**Background**

Switchboard builders need to meter 1000 A feeders with ordinary 5 A meters, isolated from the mains. They need a low-voltage current transformer with a window that the busbar or cable passes through. It is fitted with the power off, and the bar can be unbolted.

**Goals**

- 1000/5 A at 50 Hz, 15 VA, class 0.5.
- Losses under 6 W in air at 40 °C.
- In a 60 kA, one-second fault, the meter sees at most about five times its rated current at full burden.
- An inspector can see the meter connections without breaking a seal. Opening the connections or the housing leaves evidence.
- Connections are finger-safe (IP20) when closed.
- Factory cost near 40 dollars at 30,000 a year.

**Constraints**

- At most 140 mm wide, 130 mm high and 45 mm along the bar, and under 1.0 kg, without the mounting kit.
- The window passes flat bars of 80 x 20 and 60 x 30 mm with at least 0.5 mm to spare, 40 mm bars, and a 50 mm cable.
- The existing mounting kit must fit. A plate 10 x 2.5 mm lies along the top of the window and is screwed down on the bar. Four push-in feet, two at each face on 60 mm centres, have tongues 10.5 x 2.5 mm and 11 mm long.
- Meter wires are 1.5 to 4 mm² or end in M4 forks. Connections take 1.2 N m of tightening, a 60 N pull and a 100 N push.
- 660 V system, tested at 3 kV for a minute. From bar to secondary: 8 mm through air, 10 mm over surfaces.
- The housing extinguishes itself to V0.
- Sealing wire is up to 1 mm thick.
- The maker moulds plastics and winds coils, and assembles by hand. The budget allows side slides in one mould tool only.

The designer's answer:

**What the meter asks of the ring**

The bar is a primary of one turn, so 200 secondary turns give 1000 / 200 = 5 A. A burden of 15 VA at 5 A is 3 V. The copper adds about 0.9 V, so the winding must make 3.9 V.

Because the bar can be unbolted, the core can be a closed ring. A hinged core would be easier to fit, but two joints of only 0.05 mm at 0.5 T would take about 28 ampere-turns, nearly 3% of the primary's. That is no use for class 0.5.

I choose 6.3 x 28 mm of steel, 176 mm². The flux density is 3.9 / (4.44 x 50 x 200 x 0.000176) = 0.5 T. The steel saturates near 2 T, about four times rated current. That matters in a fault: without saturation, 60 kA would push 300 A through the meter. A much larger core would be more accurate but would let more through.

The section is thin and wide for a reason. A square one, 13.3 x 13.3, would shorten each turn but add 14 mm to the height, making 132 mm against 130. Depth is the direction with room to spare.

A round ring fails on height too. To clear the corners of an 80 x 20 opening it needs an outside diameter of about 114 mm once wound. With 2 mm walls and 16 mm of terminals and cover on top, that makes 134 mm. So the core is an oval with an eye of 101 x 72.

Stamped rings would throw away the eye, 76% of the oval blank, which the cost aim cannot carry. I wind 0.3 mm grain-oriented strip instead, so the flux follows the grain all the way round. The end is welded and the core annealed to take out the winding stress. I estimate about 3 ampere-turns of magnetising current, a 0.3% error, still to be tested.

**Copper in a tight eye**

The wire is 1.4 mm enamelled copper. A mean turn is about 81 mm, so 200 turns are 16.2 m and 0.184 ohm. That loses 4.6 W cold and about 5.4 W when 45 K warmer. Wire of 1.25 mm would lose 6.8 W.

Inside the eye, one layer needs 200 x 1.4 = 280 mm of length and finds 275, so the turns lie two deep there and one deep outside. Cloth and polyester tape, 0.8 mm in all, pad the core's edges under the wire. A 0.3 mm tape wrap closes the coil, which comes to 119 x 90 x 34.6 mm.

**A window through two halves**

The housing splits at mid-depth, across the window's axis. A deep box with a flat lid would need only one deep moulding, but 1 degree of draft over 40 mm costs 1.4 mm, and a 21.4 mm opening would close to 20.0, with nothing left for the bar. Split in the middle, the window is 82.5 x 21.4 at each face and 81.8 x 20.7 at the seam. Steps for the 60 and 40 mm bars, a 53.5 mm circle for cable and a notch for the clamp plate are cut into the same outline.

The seam now opens into the window, right beside the coil. A butt joint would leave little more than the 2.8 mm wall as the path. So the rear half's tunnel runs on 13 mm as a sleeve over the front half's 1.2 mm tunnel. The path becomes 1.2 + 13 = 14.2 mm before it even turns round the sleeve's end.

Filling the housing with resin would hold the coil well. But about 42 cm² of free section over 3.6 cm is 150 cm³; even after bosses and ribs, more than 100 cm³ is left to fill. At 1.2 g/cm³ that adds over 120 g to 900 g and breaks the mass limit. Instead, four curved walls in each half cradle the rim and elastic adhesive fixes the coil to the rear floor. It clears the front floor by 1.4 mm, so the case screws never squeeze it.

Both halves are injection moulded in PC-ABS V0, with 2 mm main walls. Every pocket opens to the seam or a face, so neither tool needs slides. Four 2.9 x 13 thread-forming screws pass a 3 mm seat in front and form their thread in 7 mm bosses behind.

**Connections that stay put**

Terminals on the end wall would make the body 125 + 16 = 141 mm wide, over the limit, so they go on top. Each is a tinned brass piece, cold headed, with a 15 x 12 x 2 mm flange caught in pockets in both halves. The pockets are 0.1 mm tight in width and height. At 1.2 N m the flange's 12 mm straight sides press the plastic at up to 1200 / 48 = 25 MPa.

A 1 mm steel saddle clamps the wire. It is stamped, nickel plated and staked on the screw's plain neck, so it cannot come off the screw. Its edges turn down past the terminal to keep the wire in. With a 2.3 mm wire, an M4 x 8 screw still has 8 - 0.9 - 1 - 2.3 = 3.8 mm of thread engaged. Five turns back lift the saddle 2.5 mm. A cheek on the deck stops it turning.

**Closing and sealing**

The cover is clear PC V0, so the connections can be read through it. It is the one tool with side slides, two of them, for the wire knock-outs and the seal hole. One M3 screw in a trapped nut holds it. Sealing wire runs through the screw's head and the cover's web, and a label across the left seam tears if the halves part. A die-cut PC strip on the deck carries the ratio, and film labels sit in recesses.

**Order of assembly**

1. Anneal, tape, wind and wrap the coil. Wrap each sleeved lead round its terminal's groove and solder it.
2. Glue the coil into the rear half, press the flanges into their pockets and slide in the nut.
3. Lead the front half into the sleeve, press it home and drive four screws.
4. Fit the terminal screws with their spring washers and saddles, then test insulation and error.
5. Add the strip, cover, sealing screw and labels.

**Check against the brief**

- Ratio: met, 200 turns. Class 0.5 at 15 VA: to be tested.
- Losses: about 5.4 W by calculation, with the winding at 65 °C. The 6 W limit is reached near 95 °C; how warm the winding runs in 40 °C air beside a loaded bar is to be tested.
- Meter current in a fault: about four times rated by calculation. This and the 60 kA withstand are to be tested.
- Size: met, about 125 x 118 x 40 mm against 140 x 130 x 45. Mass: met, 900 g against 1.0 kg, with 410 g of steel and 220 g of copper in it.
- Window: met as drawn. The tightest place is the seam, with 0.7 mm over a 20 mm bar, where 0.5 is asked, and 52.8 mm for a 50 mm cable. That leaves 0.2 mm for moulding tolerance, to be gauged on the first mouldings.
- Mounting kit: met. The notch is at least 11.0 mm wide for the 10 mm plate; the foot slots narrow from 11.3 x 3.1 to 10.9 x 2.7 over their 12 mm depth, for tongues 10.5 x 2.5 and 11 mm long.
- Air and surface paths: met, over 14 mm from bar to coil and over 25 mm to the terminals, against 8 mm through air and 10 mm over surfaces. The 3 kV test is still to be done.
- Terminal torque, pull and push: to be tested.
- Meter wires: met for solid 4 mm², 2.3 mm across, with 3.8 mm of thread engaged; stranded wires and forks are to be tested.
- Sealing wire: met, through holes of 1.8 and 2.2 mm. Side slides: met, in the cover's tool only.
- IP20: not shown yet. The largest opened knock-out, 11.5 x 8.5 mm, stops the 12.5 mm test ball, but the test finger's tapered tip can enter. Its reach towards the terminal, about 9.5 mm behind the cover's outer face, has to be worked out before release.
- Visible connections and evidence of opening: met, by the clear cover, the sealing wire and the seam label.
- V0: the grades are rated; to be confirmed at the seam's 0.9 mm lip and the sleeve's 0.95 mm tip.
- Cost: not costed; parts, labour and tools have to be added up against the 40 dollars before release. Wound strip, slide-free case tools and bought screws serve it; the anneal is an expensive step that I keep for accuracy.

I accept some weak spots. Nothing fixes the unit without its kit. The sealing screw can be lost when the cover is off, and there is no gasket. The front knock-outs suit only a wire bent to an eye; forks and straight wires use the rear ones, though the cover fits either way round. An open secondary makes a dangerous voltage, so it must be shorted before the meter is removed. The instructions must call for a shorting terminal block in the meter's leads, which the switchboard builder fits, so that its link can be closed before the meter's wires are loosened; those between block and transformer may be loosened only with the bar dead. This hazard stays open: the buyer must still be asked whether every board will have that block.

design.py (build123d, millimetres) builds the pieces and their assembly, and ends with product, the parts list, where each made piece names the folder of its shop programs. Its other words: bodies: what moves as one, the first standing still; joins: how the copies of a body hold; joints: a tree, each at 0 in the pose drawn; after: joints that move first; holds_by: the pair that keeps a setting, or hand, or load; followers: pushed along until they touch; order: each copy with the way it comes from, and how far; show: about six seconds of the product at work; set: formed after fitting; comes_out: pulls right out; pushed: stays until it is moved on; in_place: wound, tied or threaded where it sits; yearly: how many are made in a year; spec: the ratings, loads, sizes and flows of such a product; tools: tool points with their payload; harnesses: wires and cables with their ends, holds and runs, cut to length.

FILE: design.py
from math import atan2, copysign, degrees, radians, tan

from build123d import *


# Case. Heights are from the base; outer sizes hold at the seam, openings at the face.
WIDTH, HEIGHT, DEPTH = 125, 102, 40
FACE, AXIS = DEPTH / 2, HEIGHT / 2
CORNER_R, EDGE_R = 5.75, 0.6
WALL, DRAFT, PLAY = 2, 1, 0.1
FLOOR = FACE - WALL
SLOPE = tan(radians(DRAFT))
LIP_H, LIP_T, LIP_PLAY = 1.5, 0.9, 0.2
# The rear tunnel runs on as a sleeve over the front one: 14 mm of creepage and clearance from bar to coil
FRONT_TUNNEL, REAR_TUNNEL, SLEEVE_L = 1.2, 2.8, 13
BAR_80, BAR_60 = (82.5, 21.4), (62, 32.5)  # CT window for bars 80 x 20 and 60 x 30
BAR_40 = (43, 21.2)  # seat for a 40 mm bar, from the axis down
NOTCH = (11.7, 29)  # seat for the bar clamp's plate, from the axis up
CABLE_D, WINDOW_R = 53.5, 0.5
WELL_D = 8.2
WELL_PITCH = (WIDTH - 2 * CORNER_R, HEIGHT - 2 * CORNER_R)
BOSS_D, SCREW_SEAT = 11.2, 3
PILOT_D, PILOT_L, PILOT_BOSS_D, RELIEF_D = 2.3, 7, 6.2, 8.6
SLOT, SLOT_PITCH, SLOT_Z = (11.3, 3.1), 60, 3.8  # for the push-in feet of the separate mounting kit
SLOT_DEPTH, SLOT_WALL = 12, 1.3
LABEL, LABEL_FIELD, LABEL_Z = (41.5, 11.5), (42, 12), 92
MARK, MARK_PITCH, MARK_Z = (6, 6), 58.5, 88.8  # fields for the terminal marks
SIDE_MARK, SIDE_MARK_Z = (18, 9), 10.7  # field for the primary's mark
FIELD_DEPTH, FILM, SHEET_R = 0.4, 0.15, 0.5
TAMPER, TAMPER_Z = (25, 25), 56.7
PLINTH_W, PLINTH_D, PLINTH_TOP = 59.5, 30.5, 105.2
DECK_W, DECK_D, DECK_TOP = 27.5, 27.4, 108.4
STRIP, STRIP_T = (24, 24), 0.5
M3_CLEAR, M4_CLEAR = 3.4, 4.2
CASE_SCREW, CASE_HEAD = (2.9, 13), (5.5, 2.4)  # thread-forming

# Coil, 1000/5 A, on an oval core
TURNS, WIRE, AMPS = 200, 1.4, 5
EYE, CORE_BUILD, CORE_W = (101, 72), 6.3, 28
TAPE, WRAP = 0.8, 0.3  # cloth under the core's tape pads its edges
TAPE_LAP, LAP_ANGLE = (12, 0.05, 10), 5  # the last turn laps 9 mm over the first, opposite the leads
LAYER_IN, LAYER_OUT, LAYER_SIDE = 2.8, 1.6, 2.2  # the turns crowd in the eye
COIL_R = 0.6  # the turns round the edges off at about R1.4
COIL_Y = FLOOR - CORE_W / 2 - TAPE - LAYER_SIDE - WRAP  # it lies on the rear floor and clears the front one
CRADLE_T, CRADLE_H, CRADLE_ARC, CRADLE_PLAY = 1.3, 10, 24, 0.2
LEAD_X, LEAD_Y, LEAD_GAP, LEAD_L = 3, 8, (16, 9), 28
WINDING_TOP = EYE[1] / 2 + CORE_BUILD + TAPE + LAYER_OUT

# Terminals, ISO metric M4
TERMINAL_X, HEX_AF, HEX_H, HEX_FACE_D = 21.1, 10, 3, 9.4
TERMINAL_TOP, HEX_L = PLINTH_TOP + HEX_H, HEX_H + WALL
FLANGE, FLANGE_T, FLANGE_R = (15, 12), 2, 1.5  # takes torque, push and pull
TIGHT, LEAD_IN = 0.1, 0.3  # of the flange's pocket, in width and height
TERMINAL_L, TAIL_D = 11.5, 7.2
GROOVE_D, GROOVE_W, GROOVE_Z = 5.8, 1.6, 9.8  # the lead is wrapped once round it, then soldered
M4, M4_PITCH, TAP_DRILL, TAP_DEPTH, DRILL_DEPTH = 4, 0.7, 3.3, 8.3, 9.4
M4_HEAD, SCREW_L = (8, 3.1), 8  # as ISO 7045
NECK_D, NECK_L = 3.5, 2.4  # plain under the head, where washer and saddle are captive
SADDLE_W, SADDLE_D, SADDLE_H, SADDLE_T, SADDLE_R = 12.6, 10, 3.8, 1, 0.7
STAKED_D, STAKE_RING = 3.7, 4.7  # the saddle's hole, closed in round the neck
CHEEK_X = TERMINAL_X - SADDLE_W / 2 - 2 * PLAY
CHEEK_T, CHEEK_D, CHEEK_TOP = 1.6, 12, 110
WASHER_OD, WASHER_ID, WASHER_T = 7.6, 4.4, 0.9  # DIN 127 B
WASHER_Z = TERMINAL_TOP + SADDLE_T
OPEN_TURNS = 5  # lift the saddle 2.5 mm, which lets a 4 mm2 wire in

# Cover and sealing screw
COVER_TOP, COVER_WALL, COVER_R = 118, 1.3, 3
VALLEY_W, VALLEY_Z, VALLEY_ANGLE, WEB_TOP = 20, 111.4, 15, 114.9
# Knock-outs: width, height, corner radius. The cover fits either way round.
FRONT_KNOCKOUT = (5.6, 6.3, 2.7)  # for a wire to 4 mm2 that is bent to an eye
REAR_KNOCKOUT = (11.5, 8.5, 2.7)  # for a lug, or a straight wire on either side of the screw
KNOCKOUT_GAP, BRIDGE, BRIDGE_Z = 1.4, 0.6, 0.9
WEB_HOLE, WEB_HOLE_Z, COVER_BOSS_D = 2.2, 112.8, 6
M3, M3_PITCH = 3, 0.5
SEAL_HEAD_D, SEAL_HEAD_H, SEAL_SLOT, SEAL_HOLE, SEAL_HOLE_Z = 6, 5.5, (1, 1.2), 1.8, 2.2
SEAL_R = 0.6
SEAL_L = 8
NUT_AF, NUT_H, CAGE_WALL = 5.5, 2.4, 1.4  # ISO 4032 M3
NUT_Z = DECK_TOP - WALL - NUT_H - PLAY / 2

UP = (Align.CENTER, Align.MIN)
DOWN = (Align.CENTER, Align.MAX)
STANDING = (Align.CENTER, Align.CENTER, Align.MIN)
HANGING = (Align.CENTER, Align.CENTER, Align.MAX)
SIDES = (-1, 1)
WELLS = [(i * WELL_PITCH[0] / 2, AXIS + j * WELL_PITCH[1] / 2) for i in SIDES for j in SIDES]
KNOCKOUTS = {-1: FRONT_KNOCKOUT, 1: REAR_KNOCKOUT}


def body_outline(inset):
    with BuildSketch() as outline:
        with Locations((0, AXIS)):
            RectangleRounded(WIDTH - 2 * inset, HEIGHT - 2 * inset, CORNER_R - inset)
    return outline.sketch


def window_outline(grow):
    over = grow + WINDOW_R
    with BuildSketch() as outline:
        for (w, h), rise in ((BAR_80, 0), (BAR_60, 0), (BAR_40, -BAR_40[1] / 2), (NOTCH, NOTCH[1] / 2)):
            with Locations((0, AXIS + rise)):
                RectangleRounded(w + 2 * over, h + 2 * over, WINDOW_R + over)
        with Locations((0, AXIS)):
            Circle(CABLE_D / 2 + over)
        offset(amount=-WINDOW_R)  # rounds the noses of the steps
    return outline.sketch


def window_prism(grow, height=FACE, lean=DRAFT):
    """Rises from the seam and widens by lean; at the face it stands off the window by grow."""
    with BuildPart() as prism:
        extrude(window_outline(grow), height)
        draft(prism.faces().filter_by(Plane.XY, reverse=True), Plane.XY.offset(copysign(FACE, lean)), -lean)
    return prism.part


def case_form(inset):
    """Body, plinth and deck of one half, solid: the seam is z = 0 and y is up."""
    with BuildPart() as form:
        extrude(body_outline(inset), FACE - inset, taper=DRAFT)
        fillet(form.edges().group_by(Axis.Z)[-1], EDGE_R)
        for w, d, top in ((PLINTH_W, PLINTH_D, PLINTH_TOP), (DECK_W, DECK_D, DECK_TOP)):
            with BuildSketch(), Locations((0, AXIS)):
                Rectangle(w - 2 * inset, top - inset - AXIS, align=UP)
            extrude(amount=d / 2 - inset, taper=DRAFT)
    return form.part


def lip_outline(play):
    """The inner half of the outer wall at the seam. It stops short of the plinth and the corner bosses."""
    with BuildSketch() as lip:
        add(body_outline(WALL - LIP_T - play))
        add(body_outline(WALL + play), mode=Mode.SUBTRACT)
        with Locations((0, HEIGHT)):
            Rectangle(PLINTH_W + WALL - 2 * play, 3 * WALL, mode=Mode.SUBTRACT)
        with Locations(WELLS):
            Rectangle(BOSS_D + WALL - 2 * play, BOSS_D + WALL - 2 * play, mode=Mode.SUBTRACT)
    return lip.sketch


def cradle_outline():
    """Four curved walls round the coil's rim, each with a rib to its corner boss."""
    radius = WINDING_TOP + WRAP + CRADLE_PLAY + CRADLE_T / 2
    with BuildSketch() as cradle:
        for x, y in WELLS:
            centre = Vector(copysign(EYE[0] - EYE[1], x) / 2, AXIS)
            angle = degrees(atan2(y - centre.Y, x - centre.X))
            with BuildLine(mode=Mode.PRIVATE):
                arc = CenterArc(centre, radius, angle - CRADLE_ARC / 2, CRADLE_ARC)
            SlotArc(arc, CRADLE_T)
            with Locations((x, y)):
                Rectangle(CRADLE_T, (centre - (x, y)).length - radius, rotation=angle + 90, align=UP)
    return cradle.sketch


def case_half(tunnel, seat):
    face = Plane.XY.offset(FACE)
    plinth_end = Plane.XY.offset(PLINTH_D / 2 - WALL)
    with BuildPart() as half:
        add(case_form(0))
        add(case_form(WALL), mode=Mode.SUBTRACT)
        add(window_prism(tunnel))
        fillet(half.faces().filter_by_position(Axis.Z, FLOOR - PLAY, FLOOR + PLAY)[0].inner_wires()[0].edges(), WALL / 4)
        add(window_prism(0), mode=Mode.SUBTRACT)
        fillet(half.faces().sort_by(Axis.Z)[-1].inner_wires()[0].edges(), WINDOW_R / 2)

        # Cradle for the coil
        extrude(Pos(0, 0, FLOOR) * cradle_outline(), -CRADLE_H, taper=DRAFT)

        # Corner wells
        with BuildSketch(Plane.XY.offset(FLOOR)), Locations(WELLS):
            Circle(BOSS_D / 2)
        extrude(amount=-FLOOR, taper=DRAFT)
        with BuildSketch(face), Locations(WELLS):
            Circle(WELL_D / 2)
        extrude(amount=seat - FACE, taper=DRAFT, mode=Mode.SUBTRACT)

        # Foot slots, closed off from the coil
        with BuildSketch(Plane.XY.offset(FLOOR)), Locations((0, SLOT_Z)), GridLocations(SLOT_PITCH, 0, 2, 1):
            RectangleRounded(SLOT[0] + 2 * SLOT_WALL, SLOT[1] + 2 * SLOT_WALL, SLOT_WALL)
        extrude(amount=WALL - SLOT_DEPTH - SLOT_WALL, taper=DRAFT)
        with BuildSketch(face), Locations((0, SLOT_Z)), GridLocations(SLOT_PITCH, 0, 2, 1):
            Rectangle(*SLOT)
        extrude(amount=-SLOT_DEPTH, taper=DRAFT, mode=Mode.SUBTRACT)

        # Sunk fields for the label and the polarity marks
        with BuildSketch(face):
            with Locations((0, LABEL_Z)):
                Rectangle(*LABEL_FIELD)
            with Locations((0, MARK_Z)), GridLocations(MARK_PITCH, 0, 2, 1):
                Rectangle(*MARK)
            with Locations((0, SIDE_MARK_Z)):
                Rectangle(*SIDE_MARK)
        extrude(amount=-FIELD_DEPTH, mode=Mode.SUBTRACT)

        # A pocket under the plinth grips each terminal's flange on all four sides
        with BuildSketch(plinth_end), Locations((0, PLINTH_TOP - WALL / 2)), GridLocations(2 * TERMINAL_X, 0, 2, 1):
            Rectangle(FLANGE[1] + 2 * WALL, PLINTH_TOP - HEIGHT + WALL / 2 + SLOPE * plinth_end.origin.Z, align=DOWN)
        extrude(amount=WALL - PLINTH_D / 2, taper=DRAFT)
        grip = FLANGE[0] / 2
        for start, end, over, taper in ((0, LEAD_IN, LEAD_IN, 45), (0, grip, 0, 0), (grip, plinth_end.origin.Z, 0, DRAFT)):
            with BuildSketch(Plane.XY.offset(start)), Locations((0, PLINTH_TOP - WALL - FLANGE_T / 2)), GridLocations(2 * TERMINAL_X, 0, 2, 1):
                Rectangle(FLANGE[1] - TIGHT + 2 * over, FLANGE_T - TIGHT + 2 * over)
            extrude(amount=end - start, taper=taper, mode=Mode.SUBTRACT)
        with BuildSketch(Plane.XZ.offset(-PLINTH_TOP)), GridLocations(2 * TERMINAL_X, 0, 2, 1):
            RegularPolygon(HEX_AF / 2 + PLAY, 6, major_radius=False, rotation=30)
        extrude(amount=WALL + FLANGE_T / 2, mode=Mode.SUBTRACT)
        with BuildSketch(Plane.XZ.offset(-PLINTH_TOP)), GridLocations(2 * TERMINAL_X, 0, 2, 1):
            Circle(TAIL_D / 2 + 2 * PLAY)
        extrude(amount=TERMINAL_L - HEX_H, mode=Mode.SUBTRACT)

        # Cheeks on the deck stop the saddles turning, open or shut
        with BuildSketch(), Locations((0, PLINTH_TOP - WALL / 2)), GridLocations(2 * CHEEK_X - CHEEK_T, 0, 2, 1):
            Rectangle(CHEEK_T, CHEEK_TOP - PLINTH_TOP + WALL / 2, align=UP)
        extrude(amount=CHEEK_D / 2, taper=DRAFT)

        # Cage for the cover's nut, with a stop rib
        pocket = (NUT_AF + 2 * PLAY, NUT_H + 3 * PLAY)
        with BuildSketch(plinth_end), Locations((0, DECK_TOP - WALL + CAGE_WALL)):
            Rectangle(pocket[0] + 2 * CAGE_WALL, pocket[1] + 2 * CAGE_WALL, align=DOWN)
        extrude(amount=WALL - PLINTH_D / 2, taper=DRAFT)
        with BuildSketch(), Locations((0, DECK_TOP - WALL)):
            Rectangle(*pocket, align=DOWN)
        extrude(amount=DECK_D / 2 - WALL, taper=DRAFT, mode=Mode.SUBTRACT)
        with BuildSketch(plinth_end), Locations((0, NUT_Z + NUT_H / 2)):
            Rectangle(CAGE_WALL, pocket[1] + CAGE_WALL)
        extrude(amount=WALL - PLINTH_D / 2 + 0.6 * NUT_AF, taper=DRAFT)
        with BuildSketch(Plane.XZ.offset(-DECK_TOP)):
            Circle(M3_CLEAR / 2)
        extrude(amount=SEAL_L, mode=Mode.SUBTRACT)
    return half.part


def make_front_case():
    with BuildPart() as case:
        add(case_half(FRONT_TUNNEL, SCREW_SEAT))
        with Locations(WELLS):
            Hole(M3_CLEAR / 2)
        extrude(lip_outline(LIP_PLAY), LIP_H + LIP_PLAY, dir=(0, 0, 1), mode=Mode.SUBTRACT)
    return case.part


def make_rear_case():
    with BuildPart() as case:
        # The sleeve also leads the front half on, before that meets terminals, nut and lip
        add(window_prism(REAR_TUNNEL, SLEEVE_L, -DRAFT))
        add(window_prism(FRONT_TUNNEL + LIP_PLAY), mode=Mode.SUBTRACT)
        mirror(about=Plane.XY, mode=Mode.REPLACE)
        add(case_half(REAR_TUNNEL, PILOT_L))  # its face and label repeat the front ones
        extrude(lip_outline(0), LIP_H, dir=(0, 0, -1))
        # The corners are cored out round the screws' bosses
        with BuildSketch(), Locations(WELLS):
            Circle(RELIEF_D / 2)
        extrude(amount=PILOT_L - WALL, taper=DRAFT, mode=Mode.SUBTRACT)
        with Locations(WELLS):
            Cone(PILOT_BOSS_D / 2, PILOT_BOSS_D / 2 + SLOPE * PILOT_L, PILOT_L, align=STANDING)
            Hole(PILOT_D / 2)
            Cone(PILOT_D / 2 + LEAD_IN, PILOT_D / 2, 3 * LEAD_IN, align=STANDING, mode=Mode.SUBTRACT)
    return case.part


def coil_ring(inside, outside, side, radius=0):
    """The core's ring with a build-up in its eye, round its rim and on each side."""
    with BuildPart() as ring:
        with BuildSketch():
            SlotOverall(*(size + 2 * (CORE_BUILD + outside) for size in EYE))
            SlotOverall(*(size - 2 * inside for size in EYE), mode=Mode.SUBTRACT)
        extrude(amount=CORE_W / 2 + side, both=True)
        if radius:
            fillet(ring.faces().filter_by(Plane.XY).edges(), radius)
    return ring.part


def taped_ring():
    return coil_ring(TAPE, TAPE, TAPE, TAPE)


def wound_ring(wrap):
    return coil_ring(*(TAPE + layer + wrap for layer in (LAYER_IN, LAYER_OUT, LAYER_SIDE, COIL_R)))


def make_core():
    return coil_ring(0, 0, 0)


def make_core_tape():
    with BuildPart() as tape:
        add(taped_ring())
        add(make_core(), mode=Mode.SUBTRACT)
        with Locations(Location((0, -EYE[1] / 2 - CORE_BUILD - TAPE / 2), (0, 0, LAP_ANGLE))):
            Box(*TAPE_LAP, mode=Mode.SUBTRACT)
    return tape.part


def make_winding():
    with BuildPart() as winding:
        add(wound_ring(0))
        add(taped_ring(), mode=Mode.SUBTRACT)
        with Locations((0, WINDING_TOP, -LEAD_Y)):
            Box(WIRE, 3 * LAYER_OUT, LEAD_GAP[1], mode=Mode.SUBTRACT)  # the first turn and the last part at the leads
    return winding.part


def make_outer_wrap():
    with BuildPart() as wrap:
        add(wound_ring(WRAP))
        add(wound_ring(0), mode=Mode.SUBTRACT)
        with Locations((0, WINDING_TOP, -LEAD_Y)):
            Box(LEAD_GAP[0], 4 * WRAP, LEAD_GAP[1], mode=Mode.SUBTRACT)  # the leads come out here
    return wrap.part


def die_cut(size, thickness, hole=0):
    with BuildPart() as sheet:
        with BuildSketch():
            RectangleRounded(*size, SHEET_R)
        extrude(amount=thickness)
        if hole:
            Hole(hole / 2)
    return sheet.part


def make_label():
    return die_cut(LABEL, FILM)


def make_tamper_label():
    return die_cut(TAMPER, FILM)


def make_ratio_strip():
    return die_cut(STRIP, STRIP_T, M3_CLEAR)


def make_terminal():
    with BuildPart() as terminal:
        with BuildSketch():
            RegularPolygon(HEX_AF / 2, 6, major_radius=False)
        extrude(amount=-HEX_L)
        Cone(HEX_FACE_D / 2 + HEX_L, HEX_FACE_D / 2, HEX_L, align=HANGING, mode=Mode.INTERSECT)
        with BuildSketch(Plane.XY.offset(-HEX_L)):
            RectangleRounded(*FLANGE, FLANGE_R)
        extrude(amount=-FLANGE_T)
        Cylinder(TAIL_D / 2, TERMINAL_L, align=HANGING)
        with BuildSketch(Plane.XY.offset(-GROOVE_Z)):
            Circle(TAIL_D)
            Circle(GROOVE_D / 2, mode=Mode.SUBTRACT)
        extrude(amount=GROOVE_W / 2, both=True, mode=Mode.SUBTRACT)
        CounterBoreHole(TAP_DRILL / 2, M4 / 2, TAP_DEPTH, DRILL_DEPTH)
    return terminal.part


def saddle_blank(hole):
    with BuildPart() as saddle:
        with BuildSketch(Plane.XZ):
            with Locations((0, SADDLE_T)):
                RectangleRounded(SADDLE_W, 2 * SADDLE_H, SADDLE_R + SADDLE_T, align=DOWN)
            RectangleRounded(SADDLE_W - 2 * SADDLE_T, 2 * (SADDLE_H - SADDLE_T), SADDLE_R, align=DOWN, mode=Mode.SUBTRACT)
        extrude(amount=SADDLE_D / 2, both=True)
        split(bisect_by=Plane.XY.offset(SADDLE_T - SADDLE_H))
        Hole(hole / 2)
    return saddle.part


def make_saddle():
    with BuildPart() as saddle:
        add(saddle_blank(STAKED_D))
        Cylinder(STAKE_RING / 2, SADDLE_T / 2, align=STANDING, mode=Mode.SUBTRACT)
    return saddle.part


def cover_form(inset):
    """The two hoods and the valley between them, solid, with the rim at z = 0."""
    height, valley = COVER_TOP - PLINTH_TOP - inset, VALLEY_Z - PLINTH_TOP - inset
    floor = VALLEY_W / 2 + inset * tan(radians(45 - VALLEY_ANGLE / 2))
    mouth = floor + (height - valley) * tan(radians(VALLEY_ANGLE))
    with BuildPart() as form:
        with BuildSketch():
            Rectangle(PLINTH_W - 2 * inset, PLINTH_D - 2 * inset)
        extrude(amount=height, taper=DRAFT)
        with BuildSketch(Plane.XZ):
            Polygon((-floor, valley), (floor, valley), (mouth, height), (-mouth, height), align=None)
        extrude(amount=PLINTH_D, both=True, mode=Mode.SUBTRACT)
        fillet(form.edges().filter_by(Axis.Y).group_by(Axis.Z)[-1], COVER_R - inset)
        ends = form.faces().sort_by(Axis.Y)
        fillet((ends[0].edges() + ends[-1].edges()).filter_by_position(Axis.Z, PLAY, height), EDGE_R)
    return form.part


def cover_outside():
    with BuildPart() as outside:
        # Webs close the valley at both ends
        with BuildSketch():
            Rectangle(DECK_W, PLINTH_D)
        extrude(amount=WEB_TOP - PLINTH_TOP, taper=DRAFT)
        with BuildSketch(Plane.XY.offset(WEB_TOP - PLINTH_TOP)):
            Rectangle(PLINTH_W, PLINTH_D - 2 * (COVER_WALL + SLOPE * (WEB_TOP - PLINTH_TOP)))
        extrude(amount=VALLEY_Z - WEB_TOP, taper=DRAFT, mode=Mode.SUBTRACT)
        add(cover_form(0))
    return outside.part


def knockout_outline(side, inset=0):
    """Both knock-outs of one long wall, with the rim at y = 0."""
    w, h, r = KNOCKOUTS[side]
    with BuildSketch() as outline, GridLocations(2 * TERMINAL_X, 0, 2, 1):
        RectangleRounded(w - 2 * inset, 2 * (h - inset), r - inset)
    return outline.sketch


def make_cover():
    with BuildPart() as cover:
        add(cover_outside())
        add(cover_form(COVER_WALL), mode=Mode.SUBTRACT)
        with Locations((0, 0, VALLEY_Z - PLINTH_TOP)):
            Cylinder(COVER_BOSS_D / 2, VALLEY_Z - DECK_TOP - STRIP_T, align=HANGING)
            Hole(M3_CLEAR / 2)
        # A slot parts each knock-out from the wall, but for three thin bridges that twist off
        for side, (w, h, _) in KNOCKOUTS.items():
            wall = Plane.XZ.offset(-side * PLINTH_D / 2)
            with BuildSketch(wall) as slot:
                add(knockout_outline(side))
                add(knockout_outline(side, KNOCKOUT_GAP), mode=Mode.SUBTRACT)
            extrude(amount=side * (COVER_WALL - BRIDGE), mode=Mode.SUBTRACT)
            with BuildSketch(wall):
                add(slot.sketch_local)
                with Locations((0, BRIDGE_Z)), GridLocations(2 * TERMINAL_X, 0, 2, 1):
                    Rectangle(w, BRIDGE, mode=Mode.SUBTRACT)
                    Rectangle(BRIDGE, h, align=UP, mode=Mode.SUBTRACT)
            extrude(amount=side * 2 * COVER_WALL, mode=Mode.SUBTRACT)
        with Locations(Location((0, 0, WEB_HOLE_Z - PLINTH_TOP), (90, 0, 0))):
            Cylinder(WEB_HOLE / 2, PLINTH_D, align=STANDING, mode=Mode.SUBTRACT)  # for the sealing wire
    return cover.part


def make_sealing_screw():
    with BuildPart() as screw:
        Cylinder(SEAL_HEAD_D / 2, SEAL_HEAD_H, align=STANDING)
        fillet(screw.edges().sort_by(Axis.Z)[-1], SEAL_R)
        Cylinder(M3 / 2, SEAL_L, align=HANGING)
        with Locations((0, 0, SEAL_HEAD_H)):
            Box(SEAL_HEAD_D, *SEAL_SLOT, align=HANGING, mode=Mode.SUBTRACT)
        with Locations(Location((0, 0, SEAL_HOLE_Z), (90, 0, 0))):
            Hole(SEAL_HOLE / 2)
    return screw.part


def pan_screw(d, length, head_d, head_h):
    """With a cross recess."""
    with BuildPart() as screw:
        Cylinder(head_d / 2, head_h, align=STANDING)
        fillet(screw.edges().sort_by(Axis.Z)[-1], head_h / 2)
        Cylinder(d / 2, length, align=HANGING)
        with BuildSketch(Plane.XZ, Plane.YZ):
            Polygon((-d / 6, head_h / 3), (d / 6, head_h / 3), (d / 2, head_h), (-d / 2, head_h), align=None)
        extrude(amount=d / 8, both=True, mode=Mode.SUBTRACT)
    return screw.part


def make_case_screw():
    return pan_screw(*CASE_SCREW, *CASE_HEAD)


def make_terminal_screw():
    with BuildPart() as screw:
        add(pan_screw(M4, SCREW_L, *M4_HEAD))
        with BuildSketch():
            Circle(M4)
            Circle(NECK_D / 2, mode=Mode.SUBTRACT)
        extrude(amount=-NECK_L, mode=Mode.SUBTRACT)
    return screw.part


def make_spring_washer():
    with BuildPart() as washer:
        Cylinder(WASHER_OD / 2, WASHER_T, align=STANDING)
        Hole(WASHER_ID / 2)
        with Locations(Location((WASHER_OD / 2, 0, WASHER_T / 2), (30, 0, 0))):
            Box(WASHER_OD / 2, 0.25, 4 * WASHER_T, mode=Mode.SUBTRACT)
    return washer.part


def make_nut():
    with BuildPart() as nut:
        with BuildSketch():
            RegularPolygon(NUT_AF / 2, 6, major_radius=False, rotation=30)
        extrude(amount=NUT_H)
        Hole(M3 / 2)
    return nut.part


if __name__ == "__main__":
    front, rear = Rot(90, 0, 0), Rot(90, 180, 0)
    coil = front * Pos(0, AXIS, -COIL_Y)
    label, case_screw = make_label(), make_case_screw()
    terminal, saddle, washer, terminal_screw = make_terminal(), make_saddle(), make_spring_washer(), make_terminal_screw()
    assembly = Compound(children=[
        front * make_front_case(),  # Front case-1
        rear * make_rear_case(),  # Rear case-1
        coil * make_core(),  # Core-1
        coil * make_core_tape(),  # Core tape-1
        coil * make_winding(),  # Winding-1
        coil * make_outer_wrap(),  # Outer wrap-1
        *[front * Pos(x, y, SCREW_SEAT) * case_screw for x, y in WELLS],  # Case screw
        *[Location((s * TERMINAL_X, 0, TERMINAL_TOP), (0, 0, 90)) * terminal for s in SIDES],  # Terminal
        *[Pos(s * TERMINAL_X, 0, TERMINAL_TOP) * saddle for s in SIDES],  # Saddle
        *[Pos(s * TERMINAL_X, 0, WASHER_Z) * washer for s in SIDES],  # Spring washer
        *[Pos(s * TERMINAL_X, 0, WASHER_Z + WASHER_T) * terminal_screw for s in SIDES],  # Terminal screw
        Pos(0, 0, NUT_Z) * make_nut(),  # Nut-1
        Pos(0, 0, DECK_TOP) * make_ratio_strip(),  # Ratio strip-1
        Pos(0, 0, PLINTH_TOP) * make_cover(),  # Cover-1
        Pos(0, 0, VALLEY_Z) * make_sealing_screw(),  # Sealing screw-1
        *[half * Pos(0, LABEL_Z, FACE - FIELD_DEPTH) * label for half in (front, rear)],  # Label
        Location((-WIDTH / 2, 0, TAMPER_Z), (0, -90, 0)) * make_tamper_label(),  # Tamper label-1
    ])

Z, FRONT, REAR = [0, 0, 1], [0, -1, 0], [0, 1, 0]
POLES = list(enumerate(SIDES, 1))
OPEN = 360 * OPEN_TURNS
ENGAGED = SCREW_L - WASHER_T - SADDLE_T
SCREW_OFF = 360 * ENGAGED / M4_PITCH
COVER_OFF, SEAL_FREE = 20, 360 * 6
SEAL_OFF = SEAL_FREE + 360 * COVER_OFF / M3_PITCH


def copies(name, count):
    return [f"{name}-{n + 1}" for n in range(count)]


product = {
    "name": "Window-type low-voltage current transformer 1000/5 A",
    "yearly": 30000,
    "pieces": {
        "Front case": {"folder": "front_case", "material": "PC-ABS V0", "finish": "#d3d3cd plastic"},
        "Rear case": {"folder": "rear_case", "material": "PC-ABS V0", "finish": "#d3d3cd plastic"},
        "Core": {"folder": "core", "material": "grain-oriented electrical steel", "finish": "steel"},
        "Core tape": {"folder": "core_tape", "material": "insulation winding", "finish": "#e8e0c8 plastic"},
        "Winding": {"folder": "winding", "material": "copper winding", "finish": "copper"},
        "Outer wrap": {"folder": "outer_wrap", "material": "insulation winding", "finish": "#e0c040 plastic"},
        "Terminal": {"folder": "terminal", "material": "brass C260", "finish": "tin"},
        "Saddle": {"folder": "saddle", "material": "steel DC01", "finish": "nickel", "set": True},
        "Ratio strip": {"folder": "ratio_strip", "material": "PC V0", "finish": "#303032 plastic"},
        "Cover": {"folder": "cover", "material": "PC V0", "finish": "clear"},
        "Sealing screw": {"folder": "sealing_screw", "material": "cold-heading steel C10C", "finish": "nickel"},
        "Label": {"folder": "label", "material": "polyester film", "finish": "white plastic"},
        "Tamper label": {"folder": "tamper_label", "material": "PVC", "finish": "white plastic"},
        "Case screw": {"bought": "TAPPING 2.9x13", "material": "zinc steel", "finish": "brass"},  # yellow zinc
        "Terminal screw": {"bought": "cross-recessed pan head screw M4 x 8 for captive washers, plain neck 3.5 x 2.4", "material": "steel",
                           "finish": "nickel", "grams": 1.6,
                           "threads": [{"male": True, "d": M4, "pitch": M4_PITCH, "from": [0, 0, -NECK_L], "to": [0, 0, -SCREW_L]}]},
        "Spring washer": {"bought": "spring lock washer M4, DIN 127 B, 4.1 x 7.6 x 0.9", "material": "zinc steel", "finish": "zinc steel", "grams": 0.19},
        "Nut": {"bought": "ISO4032 M3"},
    },
    "bodies": {
        "case": ["Rear case-1"],
        "cover": ["Cover-1"],
        "seal": ["Sealing screw-1"],
        **{f"screw {n}": [f"Terminal screw-{n}"] for n, _ in POLES},
        **{f"saddle {n}": [f"Saddle-{n}", f"Spring washer-{n}"] for n, _ in POLES},
    },
    "joins": [
        ["Core tape-1", "Core-1", "glue"],  # adhesive tape
        ["Winding-1", "Core tape-1", "glue"],  # wound on tight and varnished
        ["Outer wrap-1", "Winding-1", "glue"],
        ["Outer wrap-1", "Rear case-1", "glue"],  # a ring of elastic adhesive on the floor
        *[[name, half, "press"] for name in copies("Terminal", 2) for half in ("Front case-1", "Rear case-1")],
        ["Label-1", "Front case-1", "glue"],
        ["Label-2", "Rear case-1", "glue"],
        *[[name, half, "glue"] for name in ("Ratio strip-1", "Tamper label-1") for half in ("Front case-1", "Rear case-1")],
    ],
    "joints": [
        # Shut, the cover is clamped by the sealing screw; a hand holds it while it is off
        {"name": "cover", "type": "slide", "on": "case", "moves": "cover", "at": [0, 0, PLINTH_TOP], "axis": Z,
         "range": [0, COVER_OFF], "comes_out": True, "holds_by": "hand", "after": {"seal": SEAL_OFF}},
        # The thread lets go after six turns; from there the screw lifts with the cover
        {"name": "seal", "type": "screw", "on": "case", "moves": "seal", "at": [0, 0, VALLEY_Z], "axis": Z,
         "pitch": M3_PITCH, "range": [0, SEAL_OFF], "comes_out": True},
        *[{"name": f"screw {n}", "type": "screw", "on": "case", "moves": f"screw {n}", "at": [s * TERMINAL_X, 0, TERMINAL_TOP],
           "axis": Z, "pitch": M4_PITCH, "range": [0, SCREW_OFF], "comes_out": True,
           "after": {"seal": SEAL_OFF, "cover": COVER_OFF}} for n, s in POLES],
        *[{"name": f"saddle {n}", "type": "slide", "on": "case", "moves": f"saddle {n}", "at": [s * TERMINAL_X, 0, TERMINAL_TOP],
           "axis": Z, "range": [0, ENGAGED], "comes_out": True} for n, s in POLES],
    ],
    # The end of the screw's thread lifts the saddle
    "followers": [{"joint": f"saddle {n}", "between": [f"Saddle-{n}", f"Terminal screw-{n}"], "pushed": True} for n, _ in POLES],
    "harnesses": [
        # Each lead lies in a slack bow and ends in a full turn round its terminal's groove
        {"name": f"Lead {n}", "after": f"Terminal-{n}",
         "ends": {"coil": {"on": "Winding-1", "by": "lead", "at": [s * LEAD_X, COIL_Y + LEAD_Y, AXIS + WINDING_TOP], "out": [0, -0.8, 0.6]},
                  "tail": {"on": f"Terminal-{n}", "by": "solder", "out": [-s * 0.8, -0.6, 0],
                           "at": [s * TERMINAL_X, -TAIL_D / 2, TERMINAL_TOP - GROOVE_Z]}},
         "runs": [{"via": ["coil", LEAD_L, "tail"], "cover": "sleeve"}],
         "wires": [[f"S{n}", "coil.1", "tail.1", "1.5 mm2 enamel", AMPS]]} for n, s in POLES],
    "order": [
        {"put": ["Rear case-1"]},
        {"group": "coil", "steps": [
            {"put": ["Core-1"]},
            *[{"put": [name], "in_place": "wound"} for name in ("Core tape-1", "Winding-1", "Outer wrap-1")],
            {"put": copies("Terminal", 2), "from": Z, "travel": 15}]},  # soldered to the leads away from the case
        {"put": ["@coil"], "from": FRONT, "travel": 40},
        {"put": ["Nut-1"], "from": FRONT, "travel": 25},
        {"put": ["Front case-1"], "from": FRONT, "travel": 40},  # pressed home over the flanges
        {"put": copies("Case screw", 4), "from": FRONT, "travel": 35},
        *[step for n, _ in POLES for step in (
            {"group": f"clamp {n}", "steps": [
                {"put": [f"Terminal screw-{n}"]},
                *[{"put": [f"{name}-{n}"], "from": [0, 0, -1], "travel": 15} for name in ("Spring washer", "Saddle")]]},
            {"put": [f"@clamp {n}"], "from": Z, "travel": 15})],
        *[{"put": [name], "from": Z, "travel": 20} for name in ("Ratio strip-1", "Cover-1", "Sealing screw-1")],
        {"put": ["Label-1"], "from": FRONT, "travel": 10},
        {"put": ["Label-2"], "from": REAR, "travel": 10},
        {"put": ["Tamper label-1"], "from": [-1, 0, 0], "travel": 10},
    ],
    "show": [
        {"move": {"seal": SEAL_FREE}, "seconds": 1},
        {"move": {"seal": SEAL_OFF, "cover": COVER_OFF}, "seconds": 0.8},
        {"move": {"screw 1": OPEN, "screw 2": OPEN}, "seconds": 1.2},
        {"move": {"screw 1": 0, "screw 2": 0}, "seconds": 1.2},
        {"move": {"seal": SEAL_FREE, "cover": 0}, "seconds": 0.8},
        {"move": {"seal": 0}, "seconds": 1},
    ],
    "spec": {
        "size": [WIDTH, DEPTH, COVER_TOP], "grams": 900,
        "volts": 660, "amps": 1000, "hz": 50, "ka": 60, "watts_lost": 5.4, "cooling": "AN", "ip": 20,
        "mates": [["Front case-1", "CT window 80"], ["Rear case-1", "CT window 80"], ["Terminal-1", "M4"], ["Terminal-2", "M4"]],
        # IEC 60947-1 for M4 and 4 mm2: the tightening torque and the pull on the wire; and the push of the screwdriver
        "loads": [{"joint": "screw 1", "newton_metres": 1.2}, {"on": "Terminal-1", "newtons": 60, "way": FRONT},
                  {"on": "Terminal-2", "newtons": 100, "way": [0, 0, -1]}],
        # The mounting kit is packed apart: a plate 10 x 2.5 for the notch with two tipped M4 screws, and four push-in feet
        "swap": {"pull": FRONT, "grip": "Front case-1", "release": "clamp screws of the mounting kit", "live": False, "tools": True},
    },
}
